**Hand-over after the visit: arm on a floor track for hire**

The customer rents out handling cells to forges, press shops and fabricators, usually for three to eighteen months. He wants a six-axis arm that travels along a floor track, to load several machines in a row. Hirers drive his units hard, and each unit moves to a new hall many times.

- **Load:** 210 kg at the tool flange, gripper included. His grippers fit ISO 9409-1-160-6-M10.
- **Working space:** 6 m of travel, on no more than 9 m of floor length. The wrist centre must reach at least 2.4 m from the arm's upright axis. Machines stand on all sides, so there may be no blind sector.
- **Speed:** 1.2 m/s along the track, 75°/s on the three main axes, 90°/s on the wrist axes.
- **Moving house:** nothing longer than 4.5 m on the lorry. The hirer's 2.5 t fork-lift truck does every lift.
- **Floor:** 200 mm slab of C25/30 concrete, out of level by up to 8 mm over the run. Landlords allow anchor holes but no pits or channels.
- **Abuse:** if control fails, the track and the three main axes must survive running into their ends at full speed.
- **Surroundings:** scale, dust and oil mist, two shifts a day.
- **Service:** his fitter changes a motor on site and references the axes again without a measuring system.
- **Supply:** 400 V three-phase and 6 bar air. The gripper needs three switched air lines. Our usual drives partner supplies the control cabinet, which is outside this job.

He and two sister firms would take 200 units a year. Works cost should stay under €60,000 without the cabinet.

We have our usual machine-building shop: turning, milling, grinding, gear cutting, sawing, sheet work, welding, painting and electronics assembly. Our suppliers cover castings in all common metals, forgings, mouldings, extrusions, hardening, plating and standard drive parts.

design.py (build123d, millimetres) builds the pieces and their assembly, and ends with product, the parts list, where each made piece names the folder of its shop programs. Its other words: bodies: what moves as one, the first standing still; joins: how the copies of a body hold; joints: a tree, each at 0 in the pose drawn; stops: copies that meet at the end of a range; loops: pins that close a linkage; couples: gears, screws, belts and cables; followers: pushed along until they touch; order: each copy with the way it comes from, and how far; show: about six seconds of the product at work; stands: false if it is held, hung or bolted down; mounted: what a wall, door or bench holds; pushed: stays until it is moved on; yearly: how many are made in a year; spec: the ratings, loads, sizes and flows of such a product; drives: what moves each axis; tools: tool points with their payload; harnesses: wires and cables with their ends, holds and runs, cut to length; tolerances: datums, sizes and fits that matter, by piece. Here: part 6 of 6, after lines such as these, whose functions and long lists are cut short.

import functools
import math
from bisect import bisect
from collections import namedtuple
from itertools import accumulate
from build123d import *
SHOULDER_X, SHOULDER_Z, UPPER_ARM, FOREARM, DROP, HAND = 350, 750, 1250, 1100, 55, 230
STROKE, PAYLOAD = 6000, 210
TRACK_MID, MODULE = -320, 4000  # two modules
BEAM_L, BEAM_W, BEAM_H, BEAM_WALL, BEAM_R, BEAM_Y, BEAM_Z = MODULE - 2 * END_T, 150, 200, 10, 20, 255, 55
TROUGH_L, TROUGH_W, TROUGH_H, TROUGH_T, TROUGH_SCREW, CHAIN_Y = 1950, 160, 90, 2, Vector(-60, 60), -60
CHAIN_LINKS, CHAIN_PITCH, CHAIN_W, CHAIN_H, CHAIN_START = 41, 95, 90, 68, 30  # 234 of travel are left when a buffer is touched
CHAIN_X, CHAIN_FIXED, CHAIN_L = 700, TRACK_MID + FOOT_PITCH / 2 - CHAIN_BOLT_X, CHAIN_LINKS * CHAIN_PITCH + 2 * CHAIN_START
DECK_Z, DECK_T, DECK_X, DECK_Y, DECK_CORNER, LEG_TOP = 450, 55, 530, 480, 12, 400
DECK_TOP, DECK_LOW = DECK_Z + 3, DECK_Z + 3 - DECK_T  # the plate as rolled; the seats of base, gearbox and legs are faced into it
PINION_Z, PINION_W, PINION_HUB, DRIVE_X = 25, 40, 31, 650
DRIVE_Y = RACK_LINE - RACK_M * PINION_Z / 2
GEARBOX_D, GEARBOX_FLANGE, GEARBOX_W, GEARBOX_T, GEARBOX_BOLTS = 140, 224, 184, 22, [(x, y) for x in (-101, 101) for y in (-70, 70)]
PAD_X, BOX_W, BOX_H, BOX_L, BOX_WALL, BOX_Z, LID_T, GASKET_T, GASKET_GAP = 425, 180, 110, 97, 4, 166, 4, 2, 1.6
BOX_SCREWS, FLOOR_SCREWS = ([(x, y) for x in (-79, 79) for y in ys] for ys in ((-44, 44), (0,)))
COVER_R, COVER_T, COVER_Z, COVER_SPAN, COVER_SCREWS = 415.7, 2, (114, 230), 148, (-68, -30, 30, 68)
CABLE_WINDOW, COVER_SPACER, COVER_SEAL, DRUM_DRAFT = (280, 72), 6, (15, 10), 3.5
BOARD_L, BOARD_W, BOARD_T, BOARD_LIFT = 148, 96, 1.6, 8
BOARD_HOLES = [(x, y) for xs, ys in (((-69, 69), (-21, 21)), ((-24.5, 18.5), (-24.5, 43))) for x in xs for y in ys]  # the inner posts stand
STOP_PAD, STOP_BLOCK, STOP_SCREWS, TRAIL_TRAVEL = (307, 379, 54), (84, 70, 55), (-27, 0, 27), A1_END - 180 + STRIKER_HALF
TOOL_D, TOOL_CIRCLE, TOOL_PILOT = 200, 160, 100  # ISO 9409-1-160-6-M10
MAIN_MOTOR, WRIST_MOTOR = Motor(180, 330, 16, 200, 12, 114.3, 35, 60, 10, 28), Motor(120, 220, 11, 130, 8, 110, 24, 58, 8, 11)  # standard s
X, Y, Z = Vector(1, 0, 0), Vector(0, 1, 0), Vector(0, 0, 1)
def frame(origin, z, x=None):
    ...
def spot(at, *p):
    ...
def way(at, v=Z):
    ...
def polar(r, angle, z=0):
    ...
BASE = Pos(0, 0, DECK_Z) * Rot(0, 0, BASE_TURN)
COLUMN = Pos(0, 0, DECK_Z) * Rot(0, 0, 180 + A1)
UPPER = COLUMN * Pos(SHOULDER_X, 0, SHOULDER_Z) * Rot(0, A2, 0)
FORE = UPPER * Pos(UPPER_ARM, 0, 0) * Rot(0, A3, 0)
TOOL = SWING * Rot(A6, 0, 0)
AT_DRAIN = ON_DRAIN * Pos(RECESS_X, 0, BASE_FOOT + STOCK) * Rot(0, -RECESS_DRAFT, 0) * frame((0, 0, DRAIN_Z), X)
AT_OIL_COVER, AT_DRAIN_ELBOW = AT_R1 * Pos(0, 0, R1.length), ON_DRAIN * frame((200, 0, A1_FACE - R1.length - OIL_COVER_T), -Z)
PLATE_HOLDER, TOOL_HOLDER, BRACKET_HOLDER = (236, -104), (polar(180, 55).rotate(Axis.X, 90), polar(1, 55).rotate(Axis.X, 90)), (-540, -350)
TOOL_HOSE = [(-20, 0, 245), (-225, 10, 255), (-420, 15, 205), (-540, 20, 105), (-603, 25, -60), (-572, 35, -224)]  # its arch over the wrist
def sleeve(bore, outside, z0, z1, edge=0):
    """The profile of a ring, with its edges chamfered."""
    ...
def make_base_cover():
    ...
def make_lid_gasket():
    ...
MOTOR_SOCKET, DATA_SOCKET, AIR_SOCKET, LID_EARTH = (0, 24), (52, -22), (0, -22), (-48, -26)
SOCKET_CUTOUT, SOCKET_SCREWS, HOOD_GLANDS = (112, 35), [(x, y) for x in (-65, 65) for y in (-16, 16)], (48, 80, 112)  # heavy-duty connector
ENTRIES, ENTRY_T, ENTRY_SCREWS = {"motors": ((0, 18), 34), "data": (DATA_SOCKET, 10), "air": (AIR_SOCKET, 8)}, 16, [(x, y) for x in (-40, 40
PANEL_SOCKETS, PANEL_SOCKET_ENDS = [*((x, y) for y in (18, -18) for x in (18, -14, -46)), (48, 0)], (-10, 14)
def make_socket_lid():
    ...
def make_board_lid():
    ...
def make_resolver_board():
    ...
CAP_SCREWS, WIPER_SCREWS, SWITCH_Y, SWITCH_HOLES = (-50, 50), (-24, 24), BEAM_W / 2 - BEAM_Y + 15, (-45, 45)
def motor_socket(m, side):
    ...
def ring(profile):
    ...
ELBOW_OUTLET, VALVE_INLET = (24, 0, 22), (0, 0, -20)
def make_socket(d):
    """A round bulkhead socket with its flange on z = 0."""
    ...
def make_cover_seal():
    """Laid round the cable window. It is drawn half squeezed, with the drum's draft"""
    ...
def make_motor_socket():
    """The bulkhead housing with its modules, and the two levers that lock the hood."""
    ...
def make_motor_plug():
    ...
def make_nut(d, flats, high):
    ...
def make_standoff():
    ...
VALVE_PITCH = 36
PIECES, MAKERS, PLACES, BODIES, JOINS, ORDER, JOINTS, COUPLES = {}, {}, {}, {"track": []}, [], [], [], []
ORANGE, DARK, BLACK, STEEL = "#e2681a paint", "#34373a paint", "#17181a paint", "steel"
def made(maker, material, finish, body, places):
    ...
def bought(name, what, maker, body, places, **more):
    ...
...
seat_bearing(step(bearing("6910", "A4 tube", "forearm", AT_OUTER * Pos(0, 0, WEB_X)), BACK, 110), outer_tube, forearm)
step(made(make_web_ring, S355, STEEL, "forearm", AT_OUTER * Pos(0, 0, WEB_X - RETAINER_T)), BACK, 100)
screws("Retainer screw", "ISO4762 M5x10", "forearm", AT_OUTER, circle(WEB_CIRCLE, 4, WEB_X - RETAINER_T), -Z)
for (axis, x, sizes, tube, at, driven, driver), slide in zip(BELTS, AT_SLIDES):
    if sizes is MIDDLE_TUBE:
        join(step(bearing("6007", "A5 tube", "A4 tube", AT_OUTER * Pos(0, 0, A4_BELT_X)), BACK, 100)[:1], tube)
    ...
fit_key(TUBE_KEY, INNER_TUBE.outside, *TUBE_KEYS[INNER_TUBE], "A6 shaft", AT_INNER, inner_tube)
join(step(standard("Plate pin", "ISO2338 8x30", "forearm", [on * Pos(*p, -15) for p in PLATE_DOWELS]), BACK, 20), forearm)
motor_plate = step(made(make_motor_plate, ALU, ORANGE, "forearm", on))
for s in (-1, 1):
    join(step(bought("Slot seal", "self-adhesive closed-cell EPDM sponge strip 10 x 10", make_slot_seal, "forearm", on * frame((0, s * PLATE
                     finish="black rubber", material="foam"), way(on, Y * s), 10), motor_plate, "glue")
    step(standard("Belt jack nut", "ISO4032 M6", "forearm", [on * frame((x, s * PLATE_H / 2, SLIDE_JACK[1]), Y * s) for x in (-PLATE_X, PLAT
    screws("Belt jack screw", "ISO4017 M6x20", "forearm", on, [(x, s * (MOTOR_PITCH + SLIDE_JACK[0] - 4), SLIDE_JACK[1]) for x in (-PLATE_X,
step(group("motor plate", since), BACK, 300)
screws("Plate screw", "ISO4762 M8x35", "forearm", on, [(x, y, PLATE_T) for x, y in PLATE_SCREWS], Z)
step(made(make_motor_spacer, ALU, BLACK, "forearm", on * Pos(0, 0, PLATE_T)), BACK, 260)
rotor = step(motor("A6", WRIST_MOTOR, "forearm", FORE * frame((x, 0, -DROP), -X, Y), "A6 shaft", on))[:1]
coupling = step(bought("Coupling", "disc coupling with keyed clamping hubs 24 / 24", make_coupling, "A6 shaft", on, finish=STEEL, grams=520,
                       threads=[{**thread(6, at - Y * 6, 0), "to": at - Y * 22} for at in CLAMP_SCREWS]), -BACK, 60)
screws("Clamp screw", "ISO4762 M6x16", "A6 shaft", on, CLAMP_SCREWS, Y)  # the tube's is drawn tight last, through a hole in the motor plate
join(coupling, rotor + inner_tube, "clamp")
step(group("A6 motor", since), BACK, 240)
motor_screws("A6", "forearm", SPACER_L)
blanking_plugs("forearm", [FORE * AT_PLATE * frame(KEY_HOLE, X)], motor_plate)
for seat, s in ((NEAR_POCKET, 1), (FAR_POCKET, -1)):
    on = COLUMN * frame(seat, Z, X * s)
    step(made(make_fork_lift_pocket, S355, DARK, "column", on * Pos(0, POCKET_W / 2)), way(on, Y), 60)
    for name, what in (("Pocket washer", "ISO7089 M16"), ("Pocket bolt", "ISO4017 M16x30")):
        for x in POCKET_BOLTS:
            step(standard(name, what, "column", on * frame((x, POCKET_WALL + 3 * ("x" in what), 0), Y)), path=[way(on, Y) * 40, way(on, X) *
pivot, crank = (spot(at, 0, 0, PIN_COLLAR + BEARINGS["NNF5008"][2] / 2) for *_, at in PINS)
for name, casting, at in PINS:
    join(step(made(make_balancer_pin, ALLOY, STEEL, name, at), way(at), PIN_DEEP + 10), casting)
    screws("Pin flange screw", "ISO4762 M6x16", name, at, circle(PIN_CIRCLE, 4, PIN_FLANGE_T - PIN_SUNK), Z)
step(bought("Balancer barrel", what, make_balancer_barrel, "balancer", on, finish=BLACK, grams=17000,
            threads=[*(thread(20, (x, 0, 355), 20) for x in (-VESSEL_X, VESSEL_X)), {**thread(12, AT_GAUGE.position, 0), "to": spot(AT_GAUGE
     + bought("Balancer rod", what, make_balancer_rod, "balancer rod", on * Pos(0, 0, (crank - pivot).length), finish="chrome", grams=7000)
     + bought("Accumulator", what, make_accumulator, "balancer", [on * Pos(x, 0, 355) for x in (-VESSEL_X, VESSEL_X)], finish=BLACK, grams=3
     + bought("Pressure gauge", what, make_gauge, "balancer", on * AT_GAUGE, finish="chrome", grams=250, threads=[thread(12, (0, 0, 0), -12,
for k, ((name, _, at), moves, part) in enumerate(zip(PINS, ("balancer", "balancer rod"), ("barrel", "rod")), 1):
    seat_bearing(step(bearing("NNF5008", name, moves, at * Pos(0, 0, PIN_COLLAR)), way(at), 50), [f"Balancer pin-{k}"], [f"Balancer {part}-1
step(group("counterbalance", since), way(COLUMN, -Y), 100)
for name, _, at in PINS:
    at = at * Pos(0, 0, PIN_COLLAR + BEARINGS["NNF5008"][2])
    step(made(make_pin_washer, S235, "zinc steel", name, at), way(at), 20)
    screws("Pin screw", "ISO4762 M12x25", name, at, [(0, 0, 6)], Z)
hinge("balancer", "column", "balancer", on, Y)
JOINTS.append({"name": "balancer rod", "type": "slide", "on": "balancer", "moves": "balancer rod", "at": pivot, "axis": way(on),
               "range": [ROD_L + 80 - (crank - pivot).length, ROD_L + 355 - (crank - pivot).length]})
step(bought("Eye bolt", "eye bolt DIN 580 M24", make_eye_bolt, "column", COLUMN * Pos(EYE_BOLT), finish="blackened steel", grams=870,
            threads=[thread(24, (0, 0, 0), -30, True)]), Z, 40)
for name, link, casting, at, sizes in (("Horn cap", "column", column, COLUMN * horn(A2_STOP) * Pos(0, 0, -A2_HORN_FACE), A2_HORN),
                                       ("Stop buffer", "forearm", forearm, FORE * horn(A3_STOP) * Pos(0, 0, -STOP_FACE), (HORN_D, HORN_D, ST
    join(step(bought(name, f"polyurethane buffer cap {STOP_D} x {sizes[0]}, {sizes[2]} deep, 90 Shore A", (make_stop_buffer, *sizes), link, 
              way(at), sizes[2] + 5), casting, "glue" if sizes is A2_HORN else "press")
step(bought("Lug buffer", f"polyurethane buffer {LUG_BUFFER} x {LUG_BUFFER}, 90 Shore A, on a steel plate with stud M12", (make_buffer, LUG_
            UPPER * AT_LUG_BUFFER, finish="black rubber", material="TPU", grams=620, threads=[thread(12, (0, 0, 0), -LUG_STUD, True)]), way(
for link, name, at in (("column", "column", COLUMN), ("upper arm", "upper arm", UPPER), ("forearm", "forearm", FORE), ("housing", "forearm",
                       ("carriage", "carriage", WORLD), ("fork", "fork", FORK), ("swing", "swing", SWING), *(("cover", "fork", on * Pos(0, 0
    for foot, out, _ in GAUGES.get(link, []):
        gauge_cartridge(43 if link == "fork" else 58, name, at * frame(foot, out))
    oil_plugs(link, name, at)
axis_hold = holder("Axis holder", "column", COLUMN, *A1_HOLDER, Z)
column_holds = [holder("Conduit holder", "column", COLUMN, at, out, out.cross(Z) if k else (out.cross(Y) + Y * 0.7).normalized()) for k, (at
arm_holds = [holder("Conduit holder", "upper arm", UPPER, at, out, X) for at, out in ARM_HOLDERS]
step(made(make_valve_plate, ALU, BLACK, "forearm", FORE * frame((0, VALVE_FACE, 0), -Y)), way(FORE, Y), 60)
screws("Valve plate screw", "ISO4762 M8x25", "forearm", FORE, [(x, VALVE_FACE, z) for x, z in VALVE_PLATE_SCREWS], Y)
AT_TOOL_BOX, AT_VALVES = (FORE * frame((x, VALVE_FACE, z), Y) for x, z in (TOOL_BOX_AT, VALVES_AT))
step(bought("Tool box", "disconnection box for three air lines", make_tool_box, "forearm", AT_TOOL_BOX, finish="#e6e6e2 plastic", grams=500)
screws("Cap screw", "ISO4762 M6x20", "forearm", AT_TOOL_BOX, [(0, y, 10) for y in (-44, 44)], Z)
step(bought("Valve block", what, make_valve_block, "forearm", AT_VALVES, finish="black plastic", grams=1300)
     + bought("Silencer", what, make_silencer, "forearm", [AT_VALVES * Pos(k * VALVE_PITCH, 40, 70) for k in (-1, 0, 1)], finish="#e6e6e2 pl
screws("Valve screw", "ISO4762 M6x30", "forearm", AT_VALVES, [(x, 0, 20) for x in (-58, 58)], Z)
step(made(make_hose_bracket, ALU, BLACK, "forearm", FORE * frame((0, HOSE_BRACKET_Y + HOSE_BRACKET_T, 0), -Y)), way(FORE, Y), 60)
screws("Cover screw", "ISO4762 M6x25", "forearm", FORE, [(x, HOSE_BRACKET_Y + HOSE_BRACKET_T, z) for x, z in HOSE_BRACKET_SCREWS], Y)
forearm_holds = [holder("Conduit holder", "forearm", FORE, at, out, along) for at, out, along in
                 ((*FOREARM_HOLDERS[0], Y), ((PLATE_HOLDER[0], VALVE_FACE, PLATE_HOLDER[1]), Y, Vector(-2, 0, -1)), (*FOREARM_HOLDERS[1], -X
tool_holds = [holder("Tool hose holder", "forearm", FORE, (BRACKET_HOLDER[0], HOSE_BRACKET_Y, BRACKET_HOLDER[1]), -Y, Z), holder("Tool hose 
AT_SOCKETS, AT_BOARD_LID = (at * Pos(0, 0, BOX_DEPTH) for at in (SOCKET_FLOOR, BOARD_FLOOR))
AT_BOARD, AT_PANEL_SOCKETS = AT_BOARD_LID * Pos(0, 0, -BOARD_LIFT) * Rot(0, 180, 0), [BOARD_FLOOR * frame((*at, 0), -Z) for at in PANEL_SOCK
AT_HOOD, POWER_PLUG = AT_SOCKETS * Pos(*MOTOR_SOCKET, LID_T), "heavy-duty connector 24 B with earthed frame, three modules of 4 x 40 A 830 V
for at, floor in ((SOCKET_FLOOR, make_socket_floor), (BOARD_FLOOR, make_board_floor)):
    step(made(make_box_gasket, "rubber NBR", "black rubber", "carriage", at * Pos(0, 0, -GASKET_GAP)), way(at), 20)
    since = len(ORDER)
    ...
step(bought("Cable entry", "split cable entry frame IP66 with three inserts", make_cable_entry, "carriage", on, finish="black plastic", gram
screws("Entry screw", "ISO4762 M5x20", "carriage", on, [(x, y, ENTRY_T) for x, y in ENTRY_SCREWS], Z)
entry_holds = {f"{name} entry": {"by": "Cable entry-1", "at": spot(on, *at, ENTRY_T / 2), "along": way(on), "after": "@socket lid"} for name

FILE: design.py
for at in (AT_SOCKETS, AT_BOARD_LID):
    since = len(ORDER)
    step(made(make_socket_lid if at is AT_SOCKETS else make_board_lid, "aluminium 5052-H32", BLACK, "carriage", at))
    step(made(make_lid_gasket, "rubber NBR", "black rubber", "carriage", at * Pos(0, 0, -GASKET_T)), -way(at), 10)
    if at is AT_SOCKETS:
        step(bought("Motor socket", POWER_PLUG, make_motor_socket, "carriage", AT_HOOD, finish="#8d9194 paint", grams=420), way(at), 30)
        screws("Socket screw", "ISO4762 M4x8", "carriage", AT_HOOD, [(x, y, 4) for x, y in SOCKET_SCREWS], Z)
        lid_earth = earth_stud("carriage", at * Pos(*LID_EARTH, LID_T), -Y)
        step(standard("Earth nut", "ISO4032 M8", "carriage", at * frame((*LID_EARTH, 0), -Z), finish="brass"), -way(at), 15)
        for name, what, xy, d in (("Data socket", "bulkhead socket M23, 12 poles", DATA_SOCKET, 20), ("Air socket", "bulkhead push-in fitting 8", AIR_SOCKET, 20)):
            step(bought(name, what, (make_socket, d), "carriage", at * Pos(*xy, LID_T), finish="nickel", grams=5 * d, threads=[thread(d, (0, 0, 0), -22, True, 1.5)]), way(at), 30)
            step(bought(f"Lock nut M{d}", f"lock nut M{d}x1.5", (make_nut, d, d + 8, 5), "carriage", at * Pos(*xy, -5), finish="nickel", grams=d,
                        threads=[thread(d, (0, 0, 0), 5, pitch=1.5)]), -way(at), 30)
    else:
        step(bought("Standoff", "hexagon standoff M3x8, male and female", make_standoff, "carriage", [AT_BOARD * Pos(x, y, -BOARD_LIFT) for x, y in BOARD_HOLES], finish="brass",
                    grams=2, threads=[thread(3, (0, 0, 0), -LID_T, True), thread(3, (0, 0, BOARD_LIFT), -6.5)]), -way(at), 10)
        step(made(make_resolver_board, "FR4", "green", "carriage", AT_BOARD), -way(at), 20)
        screws("Board screw", "ISO4762 M3x6", "carriage", AT_BOARD, [(x, y, BOARD_T) for x, y in BOARD_HOLES], Z)
    step(group("socket lid" if at is AT_SOCKETS else "board lid", since), way(at), 60)
    step(bought("Sealing washer", "bonded seal M6", (ring, sleeve(6.4, 11, 0, 1)), "carriage", [at * Pos(x, y, LID_T) for x, y in BOX_SCREWS], finish="zinc steel", grams=0.4), way(at), 10)
    screws("Box screw", "ISO4762 M6x120", "carriage", at, [(x, y, LID_T + 1) for x, y in BOX_SCREWS], Z)

# Last: the covers over the cable windows, and the track motor that stands before one of them
for side in (90, 270):
    for out in (polar(1, side + a) for a in COVER_SCREWS):
        step(bought("Cover spacer", f"spacer sleeve 6.4 x 12 x {COVER_SPACER}", (ring, sleeve(6.4, 12, 0, COVER_SPACER)), "carriage",
                    BASE * frame(out * (COVER_R - COVER_SPACER - 0.05) + Z * sum(COVER_Z) / 2, out), finish="zinc steel", grams=4), way(BASE, out), 30)
    since, on = len(ORDER), BASE * Rot(0, 0, side)
    cover = step(made(make_base_cover, "steel DC01", BLACK, "carriage", on))
    join(step(bought("Cover seal", "self-adhesive closed-cell EPDM sponge strip {} x {}".format(*COVER_SEAL), make_cover_seal, "carriage", on, finish="black rubber", material="foam"),
              way(on, -X), 320), cover, "glue")
    step(group(cover[0].lower(), since), way(on, X), 500)
    for a in COVER_SCREWS:
        screws("Base cover screw", "ISO7380 M6x20", "carriage", BASE, [polar(COVER_R + COVER_T, side + a, sum(COVER_Z) / 2)], polar(1, side + a))
join(step(motor("track", MAIN_MOTOR, "carriage", Pos(DRIVE_X, DRIVE_Y, DECK_Z + GEARBOX_T) * Rot(0, 0, -90)), Z, 80)[:1], sun)  # in the gearbox's clamping hub
motor_screws("track", "carriage", above=MAIN_MOTOR.length)
step(bought("Motor plug", POWER_PLUG, make_motor_plug, "carriage", AT_HOOD, finish="#8d9194 paint", grams=650), way(AT_HOOD), 40)

# ---- Wiring but for the hoses. The cabinet is left out; its cables come in by the energy chain.
# 400 V 3~ from one drive an axis: 14 A (38 A peak) to the track motor and A1 to A3, 5 A (16 A peak) to A4 to A6.
# Each of the hood's three cables has two modules: U, V, W and earth of a main motor on the 40 A contacts 1 to 4, those of a wrist motor on 5 to 8, both brakes on 9 to 12.
# 24 V from the brake outputs: 1.2 A a brake. The stop circuit drops drives and brakes together.
# 24 V 0.4 A control supply and RS-422: data cable to the resolver board, which feeds and reads the six resolvers and winding sensors.
# 24 V inputs and outputs: limit switch and the three valves. The track's resolver goes straight to its drive. Air: 6 bar, to the valves.
# Earth: 16 mm2 to a stud on the track and one on the deck that the base is bolted to, 6 mm2 on to the socket lid, and a core to each motor, which earths its link.
# Fuses and overload guards are in the cabinet.
AXES = ["A1", "A2", "A3", "A4", "A5", "A6"]
DATA_NETS, VALVE_NETS = ["+24V", "GND", "TXP", "TXN", "RXP", "RXN"], ["Y1", "Y2", "Y3", "Y0V"]
MOTOR_PINS = (1, 2, 6, 3, 4, 5)  # M23: U, V, W, earth and brake
COLOURS = ["white", "brown", "green", "yellow", "grey", "pink", "blue", "red", "black", "violet"]


def resolver_nets(k):
    return [*(f"{net}{k}" for net in ("EXC", "EXCLO", "SIN", "SINLO", "COS", "COSLO", "TEMP")), "GND"]


def socket_pins(k, first=0):
    return [first + pin for pin in ((1, 2, 3, 4, 9, 10), (5, 6, 7, 8, 11, 12))[k // 3]]


def power_cores(axis, first, second=MOTOR_PINS):
    amps, size = (14, " 4 mm2") if MOTORS[axis][1] is MAIN_MOTOR else (5, "")
    cores = [("U", "brown" + size, amps), ("V", "black" + size, amps), ("W", "grey" + size, amps), ("PE", "green-yellow" + size, 0), ("BRAKE", "red", 1.2), ("BRAKE0V", "blue", 1.2)]
    return [[net if net == "PE" else f"{axis}_{net}", str(a), str(b), colour, load] for a, b, (net, colour, load) in zip(first, second, cores)]


def signal_cable(nets, d, start, end, first=0):
    return {"kind": f"{len(nets)}x0.25 screened twisted-pair robot cable", "d": d, "from": start, "to": end,
            "cores": [[net, str(first + k + 1), str(k + 1), COLOURS[k], 0.4 if nets[0] == "+24V" and k < 2 else 0.2] for k, net in enumerate(nets)]}


def motor_cables(k):
    """In the arm no cable is over 6.9 across, so that all bear 260 degrees of twist a metre: the main motors have single cores."""
    cores = power_cores(AXES[k], socket_pins(k, 12 * (k % 3)))
    winding = [("1x4 screened robot cable 600 V", 6.2, [core]) for core in cores[:3]] + [("1x4 robot cable", 5.7, cores[3:4])] if k < 3 else [("4x0.75 screened robot cable 600 V", 6.9, cores[:4])]
    return [{"kind": kind, "d": d, "from": "motors", "to": f"{AXES[k]} power", "cores": its} for kind, d, its in (*winding, ("2x0.5 robot cable", 5, cores[4:]))]


def hose(start, end, colour="black", d=8):
    return {"kind": f"{colour} PU hose {d}x{d - 2}", "d": d, "from": start, "to": end}


def sleeved(*run):
    return {"via": list(run), "cover": "sleeve"}


def end(on, by, at, point, out=Z, leaves=None):
    return {"on": on, "by": by, "at": spot(at, *point), "out": way(at, out), **({"exit": way(at, leaves)} if leaves else {})}


def motor_plugs(axis, leaves):
    at, m, names = MOTORS[axis]
    return {f"{axis} {what}": {**end(names[1], plug, at, motor_socket(m, side), X, leaves), "keyed": "axis label"} for what, plug, side in (("power", "M23 6", 1), ("resolver", "M17 8", -1))}


def via(at, *points):
    return [spot(at, *p) for p in points]


def named(name, holds):
    return {f"{name} {k + 1}": hold for k, hold in enumerate(holds)}


INSIDE, OUTSIDE, PORTS = LID_T - 22, LID_T + 22, (-1, 0, 1)
HARNESSES = [
    {"name": "Arm", "after": "Box gasket-2",
     "ends": {"motors": end("Motor socket-1", "lead", AT_SOCKETS, (*MOTOR_SOCKET, INSIDE), -Z), "data": end("Data socket-1", "lead", AT_SOCKETS, (*DATA_SOCKET, INSIDE), -Z),
              "air": end("Air socket-1", "fitting", AT_SOCKETS, (*AIR_SOCKET, INSIDE), -Z), "valve air": end("Valve block-1", "fitting", AT_VALVES, (-66, -25, 10), -X),
              "valves": end("Valve block-1", "M8 4", AT_VALVES, (-66, 20, 10), -X),
              **{f"X{k}": {**end(f"Panel socket-{k}", "M12 8", at, (0, 0, PANEL_SOCKET_ENDS[1])), "keyed": "axis label"} for k, at in enumerate(AT_PANEL_SOCKETS, 1)},
              **motor_plugs("A1", -Y + Z), **motor_plugs("A2", -Z), **motor_plugs("A3", -Z), **motor_plugs("A4", -Z), **motor_plugs("A5", -Z), **motor_plugs("A6", -Z)},
     "holds": {**entry_holds, "signal": signal_hold, "deck": deck_hold, "axis": axis_hold, **named("column", column_holds), **named("arm", arm_holds), **named("forearm", forearm_holds)},
     "runs": [*({"via": [name, 73, f"{name} entry", free, *via(BASE, (380, x, BOX_Z + y), (310, 150, 115), (170, 280, 66)), "deck"], "cover": "ties"}
                for (name, ((x, y), _)), free in zip(ENTRIES.items(), (635, 575, 625))),
              *([f"X{k}", free, *via(BASE, (-315, 60 - x, BOX_Z + y), (-298, 200, BOX_Z + y / 2)), "signal"] for k, ((x, y), free) in enumerate(zip(PANEL_SOCKETS, (335, 305, 270, 335, 305, 270, 365)), 1)),
              {"via": ["signal", 670, *via(BASE, (-90, 345, 165), (90, 355, 155), (155, 325, 105), (90, 292, 64)), "deck"], "cover": "ties"},
              # The sleeve lies in a spiral on the glide sheet, then rises 720 along A1. It is laid without twist at A1 = 0; at either end the rise and its bend have 210 degrees a metre
              sleeved("deck", 2285, *via(BASE, (-200, 200, 45), (-275, 0, 30), (-190, -190, 30), (0, -260, 30), (170, -205, 30), (220, -70, 30), (105, 5, 36), (0, 0, 130), (0, 0, 500)), "axis"),
              *(sleeved("axis", free, *via(COLUMN, (-45, 40, 920), (-95, 90, 850), (-110, 100, 770)), name) for name, free in (("A1 power", 460), ("A1 resolver", 435))),
              *(sleeved("axis", 605, *via(COLUMN, (-25, 50, 920), (-30, 95, 860), (30, 95, 780), (150, 105, 735)), name) for name in ("A2 power", "A2 resolver")),
              sleeved("axis", 545, *via(COLUMN, (-75, -10, 930), (-165, 5, 865), (-270, 45, 785)), "column 1"),
              # At the elbow the conduit loops round the outside of the hub
              {"via": ["column 1", 570, *via(COLUMN, (-490, 180, 590), (-420, 250, 400)), "column 2", 346, "column 3", 346, "column 4", 346, "column 5", 346, "column 6",
                       1120, *via(COLUMN, (270, -470, 520), (400, -480, 850)), "arm 1", 173, "arm 2",
                       1280, *via(UPPER, (1200, -450, -40)), *via(FORE, (350, -260, 130)), "forearm 1", 410, *via(FORE, (385, 140, 45)), "forearm 2",
                       345, *via(FORE, (130, 190, -138)), "forearm 3"], "cover": "conduit 40"},
              *(sleeved("forearm 3", free, f"{axis} {what}") for axis, free in zip(AXES[2:], (375, 403, 315, 409)) for what in ("power", "resolver")),
              *(["forearm 3", free, *via(FORE, (-170, 168, -210), (-60, 165, -255)), name] for name, free in (("valves", 400), ("valve air", 440)))],
     "cables": [*(cable for k in range(6) for cable in motor_cables(k)), *(signal_cable(resolver_nets(k), 6.8, f"X{k}", f"A{k} resolver") for k in range(1, 7)),
                signal_cable(DATA_NETS, 6, "data", "X7"), signal_cable(VALVE_NETS, 5.2, "data", "valves", len(DATA_NETS)), hose("air", "valve air")]},
    *({"name": f"Board lead {k}", "after": "Cable entry-1",
       "ends": {"socket": end(f"Panel socket-{k}", "lead", at, (0, 0, PANEL_SOCKET_ENDS[0]), -Z), "board": {"board": "Resolver board-1", "ref": f"J{k}", "keyed": "axis label"}},
       "runs": [{"via": ["socket", 150, "board"], "cover": "twisted"}],
       "wires": [[net, f"socket.{pin}", f"board.{pin}", f"AWG26 PTFE {COLOURS[pin - 1]}", 0.4 if k == 7 and pin < 3 else 0.2] for pin, net in enumerate(resolver_nets(k) if k < 7 else DATA_NETS, 1)]}
      for k, at in enumerate(AT_PANEL_SOCKETS, 1)),
    {"name": "Drain hose", "after": "Drain valve-1",
     "ends": {"elbow": end("Drain elbow-1", "fitting", BASE * AT_DRAIN_ELBOW, ELBOW_OUTLET, X), "valve": end("Drain valve-1", "fitting", BASE * AT_DRAIN, VALVE_INLET, -Z)},
     "runs": [["elbow", 185, "valve"]], "cables": [hose("elbow", "valve", d=10)]},
    *({"name": f"Valve line {k + 2}", "ends": {"valve": end("Valve block-1", "fitting", AT_VALVES, (k * VALVE_PITCH, -40, 70)), "box": end("Tool box-1", "fitting", AT_TOOL_BOX, (k * 28, 20, 64))},
       "runs": [["valve", 230, "box"]], "cables": [hose("valve", "box", "white")]} for k in PORTS),
    {"name": "Tool hose",
     "ends": {**{f"box {k + 2}": end("Tool box-1", "fitting", AT_TOOL_BOX, (k * 28, -56, 32), -Y) for k in PORTS},
              "tool": {"by": "open", "body": "forearm", "at": spot(FORE, BRACKET_HOLDER[0], 38, BRACKET_HOLDER[1] - 60), "out": way(FORE)}},
     "holds": named("holder", tool_holds),
     "runs": [*([f"box {k + 2}", 345 - 10 * k, *via(FORE, (215, 90, 140)), "holder 2"] for k in PORTS),
              {"via": ["holder 2", 1140, *via(FORE, *TOOL_HOSE), "holder 1", 62, "tool"], "cover": "conduit 60"}],
     "cables": [hose(f"box {k + 2}", "tool") for k in PORTS]},
    {"name": "Track",
     "ends": {"cabinet": {"by": "open", "at": (TRACK_MID + 100, CHAIN_Y, BEAM_Z + TROUGH_T + CHAIN_H / 2), "out": X},
              **{f"gland {k + 1}": {**end("Motor socket-1", "heavy-duty 12", AT_HOOD, (84, 0, z), X), "drawn": "Motor plug-1", "amps": 16, "mm2": 4, "keyed": "one hood"} for k, z in enumerate(HOOD_GLANDS)},
              "data": end("Data socket-1", "M23 12", AT_SOCKETS, (*DATA_SOCKET, OUTSIDE), Z, X),
              "air": end("Air socket-1", "fitting", AT_SOCKETS, (*AIR_SOCKET, OUTSIDE), Z, X), "switch": end("Limit switch-1", "M12 4", WORLD, (30, SWITCH_Y, DECK_LOW - 60), X),
              "earth": deck_earths[0], **motor_plugs("track", -Z)},
     "holds": {"fixed": chain_fixed, "moving": chain_moving, "feed": feed_hold},
     "runs": [{"via": ["cabinet", 368, "fixed"], "cover": "ties", "in": "Trough-1"}, {"via": ["fixed", CHAIN_L, "moving"], "chain": True},
              {"via": ["moving", 430, (565, CHAIN_Y, DECK_Z - 25), (530, -120, 505), "feed"], "cover": "sleeve"},
              *(["feed", free, name] for name, free in (("gland 1", 395), ("gland 2", 410), ("gland 3", 430), ("data", 400), ("air", 460))),
              *(["moving", 490, (555, CHAIN_Y + 20, DECK_Z), f"track {what}"] for what in ("power", "resolver")),
              ["moving", 650, (DECK_X - 10, CHAIN_Y, DECK_LOW - 40), "switch"], ["moving", 400, (595, CHAIN_Y + 10, DECK_LOW - 25), (575, CHAIN_Y + 25, DECK_Z - 10), (610, CHAIN_Y + 35, DECK_Z + 30), "earth"]],
     "wires": [["PE", "cabinet.65", "earth.1", "16 mm2 flex green-yellow"]],
     "cables": [*({"kind": "12x1 screened hybrid chain cable 600 V", "d": 16.2, "from": "cabinet", "to": f"gland {k + 1}",
                   "cores": [core for i in (k, k + 3) for core in power_cores(AXES[i], socket_pins(i, 12 * k), socket_pins(i))]} for k in range(3)),
                {"kind": "6x1 screened hybrid robot cable 600 V", "d": 13, "from": "cabinet", "to": "track power", "cores": power_cores("track", range(37, 43))},
                signal_cable(DATA_NETS + VALVE_NETS, 7.5, "cabinet", "data", 42), hose("cabinet", "air"),
                signal_cable([f"TRACK_{net}" for net in resolver_nets("")], 6.8, "cabinet", "track resolver", 52),
                signal_cable(["LIMIT24V", "LIMIT1", "LIMIT0V", "LIMIT2"], 5.2, "cabinet", "switch", 60)]},
    {"name": "Lid earth", "ends": {"deck": deck_earths[1], "lid": lid_earth}, "runs": [["deck", 245, "lid"]], "wires": [["PE", "deck.1", "lid.1", "6 mm2 flex green-yellow"]]},
    {"name": "Track earth", "ends": {"cabinet": {"by": "open", "at": (TRACK_MID - MODULE - 250, track_earth["at"].Y, 5), "out": X}, "earth": track_earth},
     "runs": [["cabinet", 690, track_earth["at"] + Vector(-260, 0, -130), track_earth["at"] + Vector(-120, 0, 12), "earth"]], "wires": [["PE", "cabinet.1", "earth.1", "16 mm2 flex green-yellow"]]}]


def copies(name):
    shape = MAKERS[name]()
    return [at * shape for at in PLACES[name]]


def drive(axis, rated, peak, speed, **more):
    names = MOTORS[axis][2]
    return {"joint": axis, "by": [names[2], names[0]], "rated": rated, "peak": peak, "speed": speed, "brake": True, **more}


if __name__ == "__main__":
    assembly = Compound(children=[
        *copies("Anchor plate"),  # Anchor plate
        *copies("Anchor bolt"),  # Anchor bolt
        *copies("Anchor washer"),  # Anchor washer
        *copies("Anchor nut"),  # Anchor nut
        *copies("Levelling stud"),  # Levelling stud
        *copies("Sleeper"),  # Sleeper
        *copies("Near beam"),  # Near beam
        *copies("Far beam"),  # Far beam
        *copies("Rail seat"),  # Rail seat
        *copies("Rack seat"),  # Rack seat
        *copies("End plate"),  # End plate
        *copies("Levelling lock nut"),  # Levelling lock nut
        *copies("Levelling screw"),  # Levelling screw
        *copies("Foot nut"),  # Foot nut
        *copies("Module bolt"),  # Module bolt
        *copies("Module nut"),  # Module nut
        *copies("Long rail"),  # Long rail
        *copies("Short rail"),  # Short rail
        *copies("Rail bolt"),  # Rail bolt
        *copies("Rack"),  # Rack
        *copies("Rack screw"),  # Rack screw
        *copies("Trough"),  # Trough
        *copies("Sheet screw"),  # Sheet screw
        *copies("Energy chain"),  # Energy chain
        *copies("Chain bracket"),  # Chain bracket
        *copies("Chain screw"),  # Chain screw
        *copies("Chain holder"),  # Chain holder
        *copies("Chain clamp screw"),  # Chain clamp screw
        *copies("Limit cam"),  # Limit cam
        *copies("Cam screw"),  # Cam screw
        *copies("Deck"),  # Deck
        *copies("Apron"),  # Apron
        *copies("Yoke roller hub"),  # Yoke roller hub
        *copies("Yoke roller ring"),  # Yoke roller ring
        *copies("Roller spacer"),  # Roller spacer
        *copies("Roller axle"),  # Roller axle
        *copies("Axle screw"),  # Axle screw
        *copies("Leg"),  # Leg
        *copies("Side roller pin"),  # Side roller pin
        *copies("Stud roller hub"),  # Stud roller hub
        *copies("Stud roller ring"),  # Stud roller ring
        *copies("Roller nut"),  # Roller nut
        *copies("Leg screw"),  # Leg screw
        *copies("Roller cap"),  # Roller cap
        *copies("Cap screw"),  # Cap screw
        *copies("Wiper"),  # Wiper
        *copies("Washer"),  # Washer
        *copies("Grease nipple"),  # Grease nipple
        *copies("Felt pinion"),  # Felt pinion
        *copies("Felt pinion axle"),  # Felt pinion axle
        *copies("Lubricator"),  # Lubricator

        *copies("Side guard"),  # Side guard
        *copies("Limit switch"),  # Limit switch
        *copies("Switch screw"),  # Switch screw
        *copies("Glide sheet"),  # Glide sheet
        *copies("Bundle holder"),  # Bundle holder
        *copies("Signal holder"),  # Signal holder
        *copies("Earth stud"),  # Earth stud
        *copies("Gearbox output"),  # Gearbox output
        *copies("Gearbox sun"),  # Gearbox sun
        *copies("Gearbox housing"),  # Gearbox housing
        *copies("Track pinion"),  # Track pinion
        *copies("Gear screw"),  # Gear screw
        *copies("Gearbox screw"),  # Gearbox screw
        *copies("Jack block"),  # Jack block
        *copies("Jack block screw"),  # Jack block screw
        *copies("Gearbox jack nut"),  # Gearbox jack nut
        *copies("Gearbox jack screw"),  # Gearbox jack screw
        *copies("Buffer block"),  # Buffer block
        *copies("Block screw"),  # Block screw
        *copies("Buffer"),  # Buffer
        *copies("Base"),  # Base
        *copies("A1 reducer centre gear"),  # A1 reducer centre gear
        *copies("A1 reducer crank"),  # A1 reducer crank
        *copies("A1 reducer case"),  # A1 reducer case
        *copies("A1 reducer carrier"),  # A1 reducer carrier
        *copies("A1 reducer disc"),  # A1 reducer disc
        *copies("A1 reducer bearing"),  # A1 reducer bearing
        *copies("A1 reducer seal"),  # A1 reducer seal
        *copies("A1 case screw"),  # A1 case screw
        *copies("Stop block"),  # Stop block
        *copies("Stop block screw"),  # Stop block screw
        *copies("Stop pad"),  # Stop pad
        *copies("Blanking plug"),  # Blanking plug
        *copies("Notch post"),  # Notch post
        *copies("Trailing ring"),  # Trailing ring
        *copies("Keeper spacer"),  # Keeper spacer
        *copies("Keeper washer"),  # Keeper washer
        *copies("Keeper screw"),  # Keeper screw
        *copies("Stop dog"),  # Stop dog
        *copies("Dog screw"),  # Dog screw
        *copies("Cam ring"),  # Cam ring
        *copies("Ring screw"),  # Ring screw
        *copies("Column"),  # Column
        *copies("Cable tube"),  # Cable tube
        *copies("Striker"),  # Striker
        *copies("Striker screw"),  # Striker screw
        *copies("Striker pin"),  # Striker pin
        *copies("A1 output screw"),  # A1 output screw
        *copies("Seal housing"),  # Seal housing
        *copies("A1 tube seal"),  # A1 tube seal
        *copies("Bearing 6822 inner ring"),  # Bearing 6822 inner ring
        *copies("Bearing 6822 outer ring"),  # Bearing 6822 outer ring
        *copies("Oil cover"),  # Oil cover
        *copies("Drain elbow"),  # Drain elbow
        *copies("Grommet"),  # Grommet
        *copies("Drain valve"),  # Drain valve
        *copies("Base pin"),  # Base pin
        *copies("Base bolt"),  # Base bolt
        *copies("Main motor rotor"),  # Main motor rotor
        *copies("Main motor housing"),  # Main motor housing
        *copies("Main motor stator"),  # Main motor stator
        *copies("Main motor brake"),  # Main motor brake
        *copies("Main motor resolver"),  # Main motor resolver
        *copies("Main motor bearing"),  # Main motor bearing
        *copies("Main motor seal"),  # Main motor seal
        *copies("A1 reducer input"),  # A1 reducer input
        *copies("Main motor screw"),  # Main motor screw
        *copies("A2 reducer crank"),  # A2 reducer crank
        *copies("A2 reducer case"),  # A2 reducer case
        *copies("A2 reducer carrier"),  # A2 reducer carrier
        *copies("A2 reducer disc"),  # A2 reducer disc
        *copies("A2 reducer bearing"),  # A2 reducer bearing
        *copies("A2 reducer seal"),  # A2 reducer seal
        *copies("A2 case screw"),  # A2 case screw
        *copies("Upper arm"),  # Upper arm
        *copies("A2 output screw"),  # A2 output screw
        *copies("A2 reducer input"),  # A2 reducer input
        *copies("Forearm"),  # Forearm
        *copies("A3 shaft seal"),  # A3 shaft seal
        *copies("A3 reducer crank"),  # A3 reducer crank
        *copies("A3 reducer case"),  # A3 reducer case
        *copies("A3 reducer carrier"),  # A3 reducer carrier
        *copies("A3 reducer disc"),  # A3 reducer disc
        *copies("A3 reducer bearing"),  # A3 reducer bearing
        *copies("A3 reducer seal"),  # A3 reducer seal
        *copies("A3 case screw"),  # A3 case screw
        *copies("A3 output screw"),  # A3 output screw
        *copies("A3 reducer input"),  # A3 reducer input
        *copies("Swing housing"),  # Swing housing
        *copies("Small cartridge"),  # Small cartridge
        *copies("Bearing 6005 inner ring"),  # Bearing 6005 inner ring
        *copies("Bearing 6005 outer ring"),  # Bearing 6005 outer ring
        *copies("Cartridge seal"),  # Cartridge seal
        *copies("A6 reducer input"),  # A6 reducer input
        *copies("Bearing 6004 inner ring"),  # Bearing 6004 inner ring
        *copies("Bearing 6004 outer ring"),  # Bearing 6004 outer ring
        *copies("Small mitre gear"),  # Small mitre gear
        *copies("Gear washer"),  # Gear washer
        *copies("Retainer screw"),  # Retainer screw
        *copies("Small shim"),  # Small shim
        *copies("Cartridge screw"),  # Cartridge screw
        *copies("A6 reducer crank"),  # A6 reducer crank
        *copies("A6 reducer case"),  # A6 reducer case
        *copies("A6 reducer carrier"),  # A6 reducer carrier
        *copies("A6 reducer disc"),  # A6 reducer disc
        *copies("A6 reducer bearing"),  # A6 reducer bearing
        *copies("A6 reducer seal"),  # A6 reducer seal
        *copies("Gauge bracket"),  # Gauge bracket
        *copies("A6 bracket screw"),  # A6 bracket screw
        *copies("A6 case screw"),  # A6 case screw
        *copies("Tool flange"),  # Tool flange
        *copies("A6 output screw"),  # A6 output screw
        *copies("A5 reducer cover"),  # A5 reducer cover
        *copies("A5 reducer crank"),  # A5 reducer crank
        *copies("A5 reducer case"),  # A5 reducer case
        *copies("A5 reducer carrier"),  # A5 reducer carrier
        *copies("A5 reducer disc"),  # A5 reducer disc
        *copies("A5 reducer bearing"),  # A5 reducer bearing
        *copies("A5 reducer seal"),  # A5 reducer seal
        *copies("A5 case screw"),  # A5 case screw
        *copies("Bearing 6015 inner ring"),  # Bearing 6015 inner ring
        *copies("Bearing 6015 outer ring"),  # Bearing 6015 outer ring
        *copies("Trunnion seal"),  # Trunnion seal
        *copies("Fork"),  # Fork
        *copies("Large cartridge"),  # Large cartridge
        *copies("A5 pinion shaft"),  # A5 pinion shaft
        *copies("Shaft key"),  # Shaft key
        *copies("Large mitre gear"),  # Large mitre gear
        *copies("Large shim"),  # Large shim
        *copies("A6 pinion shaft"),  # A6 pinion shaft
        *copies("Bearing spacer"),  # Bearing spacer
        *copies("A5 reducer input"),  # A5 reducer input
        *copies("Drive flange"),  # Drive flange
        *copies("A5 output screw"),  # A5 output screw
        *copies("Bearing retainer"),  # Bearing retainer
        *copies("Input gear"),  # Input gear
        *copies("Trunnion"),  # Trunnion
        *copies("Hub screw"),  # Hub screw
        *copies("Idler pin"),  # Idler pin
        *copies("Idler"),  # Idler
        *copies("Idler washer"),  # Idler washer
        *copies("Idler screw"),  # Idler screw
        *copies("Fork cover"),  # Fork cover
        *copies("Cover screw"),  # Cover screw
        *copies("Gear sleeve"),  # Gear sleeve
        *copies("Bearing 6210 inner ring"),  # Bearing 6210 inner ring
        *copies("Bearing 6210 outer ring"),  # Bearing 6210 outer ring
        *copies("Circlip 50"),  # Circlip 50
        *copies("Shim ring 70"),  # Shim ring 70
        *copies("Tube key"),  # Tube key
        *copies("Tube mitre gear"),  # Tube mitre gear
        *copies("Circlip 45"),  # Circlip 45
        *copies("Gear spindle"),  # Gear spindle
        *copies("Bearing 6003 inner ring"),  # Bearing 6003 inner ring
        *copies("Bearing 6003 outer ring"),  # Bearing 6003 outer ring
        *copies("Inner front tube"),  # Inner front tube
        *copies("Spindle pin"),  # Spindle pin
        *copies("Spindle seal"),  # Spindle seal
        *copies("Steady journal"),  # Steady journal
        *copies("Bearing 63803 inner ring"),  # Bearing 63803 inner ring
        *copies("Bearing 63803 outer ring"),  # Bearing 63803 outer ring
        *copies("Tolerance ring"),  # Tolerance ring
        *copies("Inner tube"),  # Inner tube
        *copies("Bearing 6202 inner ring"),  # Bearing 6202 inner ring
        *copies("Bearing 6202 outer ring"),  # Bearing 6202 outer ring
        *copies("Shim ring 15"),  # Shim ring 15
        *copies("Middle tube"),  # Middle tube
        *copies("Seal carrier"),  # Seal carrier
        *copies("Sleeve seal"),  # Sleeve seal
        *copies("A4 front seal"),  # A4 front seal
        *copies("Wrist housing"),  # Wrist housing
        *copies("A4 reducer crank"),  # A4 reducer crank
        *copies("A4 reducer case"),  # A4 reducer case
        *copies("A4 reducer carrier"),  # A4 reducer carrier
        *copies("A4 reducer disc"),  # A4 reducer disc
        *copies("A4 reducer bearing"),  # A4 reducer bearing
        *copies("A4 reducer seal"),  # A4 reducer seal
        *copies("A4 bracket screw"),  # A4 bracket screw
        *copies("A4 case screw"),  # A4 case screw
        *copies("A4 output screw"),  # A4 output screw
        *copies("A4 reducer input"),  # A4 reducer input
        *copies("Bearing 6912 inner ring"),  # Bearing 6912 inner ring
        *copies("Bearing 6912 outer ring"),  # Bearing 6912 outer ring
        *copies("Seal plate"),  # Seal plate
        *copies("A4 rear seal"),  # A4 rear seal
        *copies("Outer tube"),  # Outer tube
        *copies("Tube screw"),  # Tube screw
        *copies("Wrist screw"),  # Wrist screw
        *copies("Gauge cartridge 15"),  # Gauge cartridge 15
        *copies("Bearing 6910 inner ring"),  # Bearing 6910 inner ring
        *copies("Bearing 6910 outer ring"),  # Bearing 6910 outer ring
        *copies("Web ring"),  # Web ring
        *copies("A4 tube pulley"),  # A4 tube pulley
        *copies("Motor slide"),  # Motor slide
        *copies("Wrist motor rotor"),  # Wrist motor rotor
        *copies("Wrist motor housing"),  # Wrist motor housing
        *copies("Wrist motor stator"),  # Wrist motor stator
        *copies("Wrist motor brake"),  # Wrist motor brake
        *copies("Wrist motor resolver"),  # Wrist motor resolver
        *copies("Wrist motor bearing"),  # Wrist motor bearing
        *copies("Wrist motor seal"),  # Wrist motor seal
        *copies("Wrist motor screw"),  # Wrist motor screw
        *copies("A4 motor pulley"),  # A4 motor pulley
        *copies("Pulley screw"),  # Pulley screw
        *copies("Belt"),  # Belt
        *copies("Slide washer"),  # Slide washer
        *copies("Slide screw"),  # Slide screw
        *copies("Bearing 6007 inner ring"),  # Bearing 6007 inner ring
        *copies("Bearing 6007 outer ring"),  # Bearing 6007 outer ring
        *copies("A5 tube pulley"),  # A5 tube pulley
        *copies("Circlip 35"),  # Circlip 35
        *copies("A5 motor pulley"),  # A5 motor pulley
        *copies("Plate pin"),  # Plate pin
        *copies("Motor plate"),  # Motor plate
        *copies("Slot seal"),  # Slot seal
        *copies("Belt jack nut"),  # Belt jack nut
        *copies("Belt jack screw"),  # Belt jack screw
        *copies("Plate screw"),  # Plate screw
        *copies("Motor spacer"),  # Motor spacer
        *copies("Coupling"),  # Coupling
        *copies("Clamp screw"),  # Clamp screw
        *copies("Spacer screw"),  # Spacer screw
        *copies("Fork lift pocket"),  # Fork lift pocket
        *copies("Pocket washer"),  # Pocket washer
        *copies("Pocket bolt"),  # Pocket bolt
        *copies("Balancer pin"),  # Balancer pin
        *copies("Pin flange screw"),  # Pin flange screw
        *copies("Balancer barrel"),  # Balancer barrel
        *copies("Balancer rod"),  # Balancer rod
        *copies("Accumulator"),  # Accumulator
        *copies("Pressure gauge"),  # Pressure gauge
        *copies("Bearing NNF5008 inner ring"),  # Bearing NNF5008 inner ring
        *copies("Bearing NNF5008 outer ring"),  # Bearing NNF5008 outer ring
        *copies("Pin washer"),  # Pin washer
        *copies("Pin screw"),  # Pin screw
        *copies("Eye bolt"),  # Eye bolt
        *copies("Horn cap"),  # Horn cap
        *copies("Stop buffer"),  # Stop buffer
        *copies("Lug buffer"),  # Lug buffer
        *copies("Gauge cartridge 58"),  # Gauge cartridge 58
        *copies("Oil plug"),  # Oil plug
        *copies("Gauge cartridge 43"),  # Gauge cartridge 43
        *copies("Axis holder"),  # Axis holder
        *copies("Conduit holder"),  # Conduit holder
        *copies("Valve plate"),  # Valve plate
        *copies("Valve plate screw"),  # Valve plate screw
        *copies("Tool box"),  # Tool box
        *copies("Valve block"),  # Valve block
        *copies("Silencer"),  # Silencer
        *copies("Valve screw"),  # Valve screw
        *copies("Hose bracket"),  # Hose bracket
        *copies("Tool hose holder"),  # Tool hose holder
        *copies("Box gasket"),  # Box gasket
        *copies("Socket floor"),  # Socket floor
        *copies("Base box"),  # Base box
        *copies("Floor screw"),  # Floor screw
        *copies("Board floor"),  # Board floor
        *copies("Panel socket"),  # Panel socket
        *copies("Lock nut M16"),  # Lock nut M16
        *copies("Cable entry"),  # Cable entry
        *copies("Entry screw"),  # Entry screw
        *copies("Socket lid"),  # Socket lid
        *copies("Lid gasket"),  # Lid gasket
        *copies("Motor socket"),  # Motor socket
        *copies("Socket screw"),  # Socket screw
        *copies("Earth nut"),  # Earth nut
        *copies("Data socket"),  # Data socket
        *copies("Lock nut M20"),  # Lock nut M20
        *copies("Air socket"),  # Air socket
        *copies("Sealing washer"),  # Sealing washer
        *copies("Box screw"),  # Box screw
        *copies("Board lid"),  # Board lid
        *copies("Standoff"),  # Standoff
        *copies("Resolver board"),  # Resolver board
        *copies("Board screw"),  # Board screw
        *copies("Cover spacer"),  # Cover spacer
        *copies("Base cover"),  # Base cover
        *copies("Cover seal"),  # Cover seal
        *copies("Base cover screw"),  # Base cover screw
        *copies("Motor plug"),  # Motor plug
    ])

product = {
    "name": "Six-axis arm, 210 kg, on a floor track",
    "yearly": 200,
    "pieces": PIECES,
    "bodies": BODIES,
    "joins": JOINS,
    "joints": JOINTS,
    "couples": COUPLES,
    "loops": [{"between": ["balancer rod", "upper arm"], "at": crank, "axis": way(COLUMN, Y)}],
    "stops": [{"joint": "track", "at": TRACK_MID + s * STROKE / 2, "between": [f"Apron-{k}", f"Buffer-{k}"]} for k, s in ((1, -1), (2, 1))]
             + [{"joint": "A1 stop", "at": s * TRAIL_TRAVEL, "between": ["Stop dog-1", f"Stop pad-{k}"]} for k, s in ((2, -1), (4, 1))],
    "followers": [{"joint": "A1 stop", "between": ["Stop dog-1", "Striker-1"], "pushed": True}],
    # At full reach weight and payload ask 11 kN m of A2; the counterbalance bears 6.4 of them. The A6 motor also turns with A5
    "drives": [drive("track", 4700, 8000, 1500), drive("A1", 4600, 12000, 86), drive("A2", 5200, 14000, 84), drive("A3", 4600, 12000, 84), drive("A4", 1200, 2800, 100),
               drive("A5", 1100, 2400, 110, **{"with": "A4"}), drive("A6", 700, 1600, 184, **{"with": "A4"})],
    "tools": [{"on": "Tool flange-1", "at": spot(TOOL, HAND, 0, 0), "payload_kg": PAYLOAD}],
    "tolerances": {"together": [["Column", "Striker"]]},  # both dowels take the blow, so their holes are reamed with the striker screwed on
    "harnesses": HARNESSES,
    "order": ORDER,
    "stands": False,
    "mounted": anchors + anchor_rods,
    "show": [{"move": {"track": -2100, "A1": 100, "A2": -25, "A3": -30, "A4": -62, "A5": 100}, "seconds": 2},
             {"move": {"A2": 20, "A3": -35, "A5": 106, "A6": 180}, "seconds": 1},
             {"move": {"A2": -28, "A3": -45, "A5": 60}, "seconds": 1},
             {"move": {"track": 1000, "A1": -70, "A3": -70, "A4": 90, "A6": -180}, "seconds": 2.5},
             {"move": {"track": 0, "A1": 0, "A2": 0, "A3": 0, "A4": 0, "A5": 0, "A6": 0}, "seconds": 1.5}],
    "spec": {"grams": 4570000, "volts": 400, "mates": [["Tool flange-1", f"PCD {TOOL_CIRCLE}"]], "loads": [{"on": "Tool flange-1", "newtons": 9.81 * PAYLOAD, "way": [0, 0, -1]}]},
}
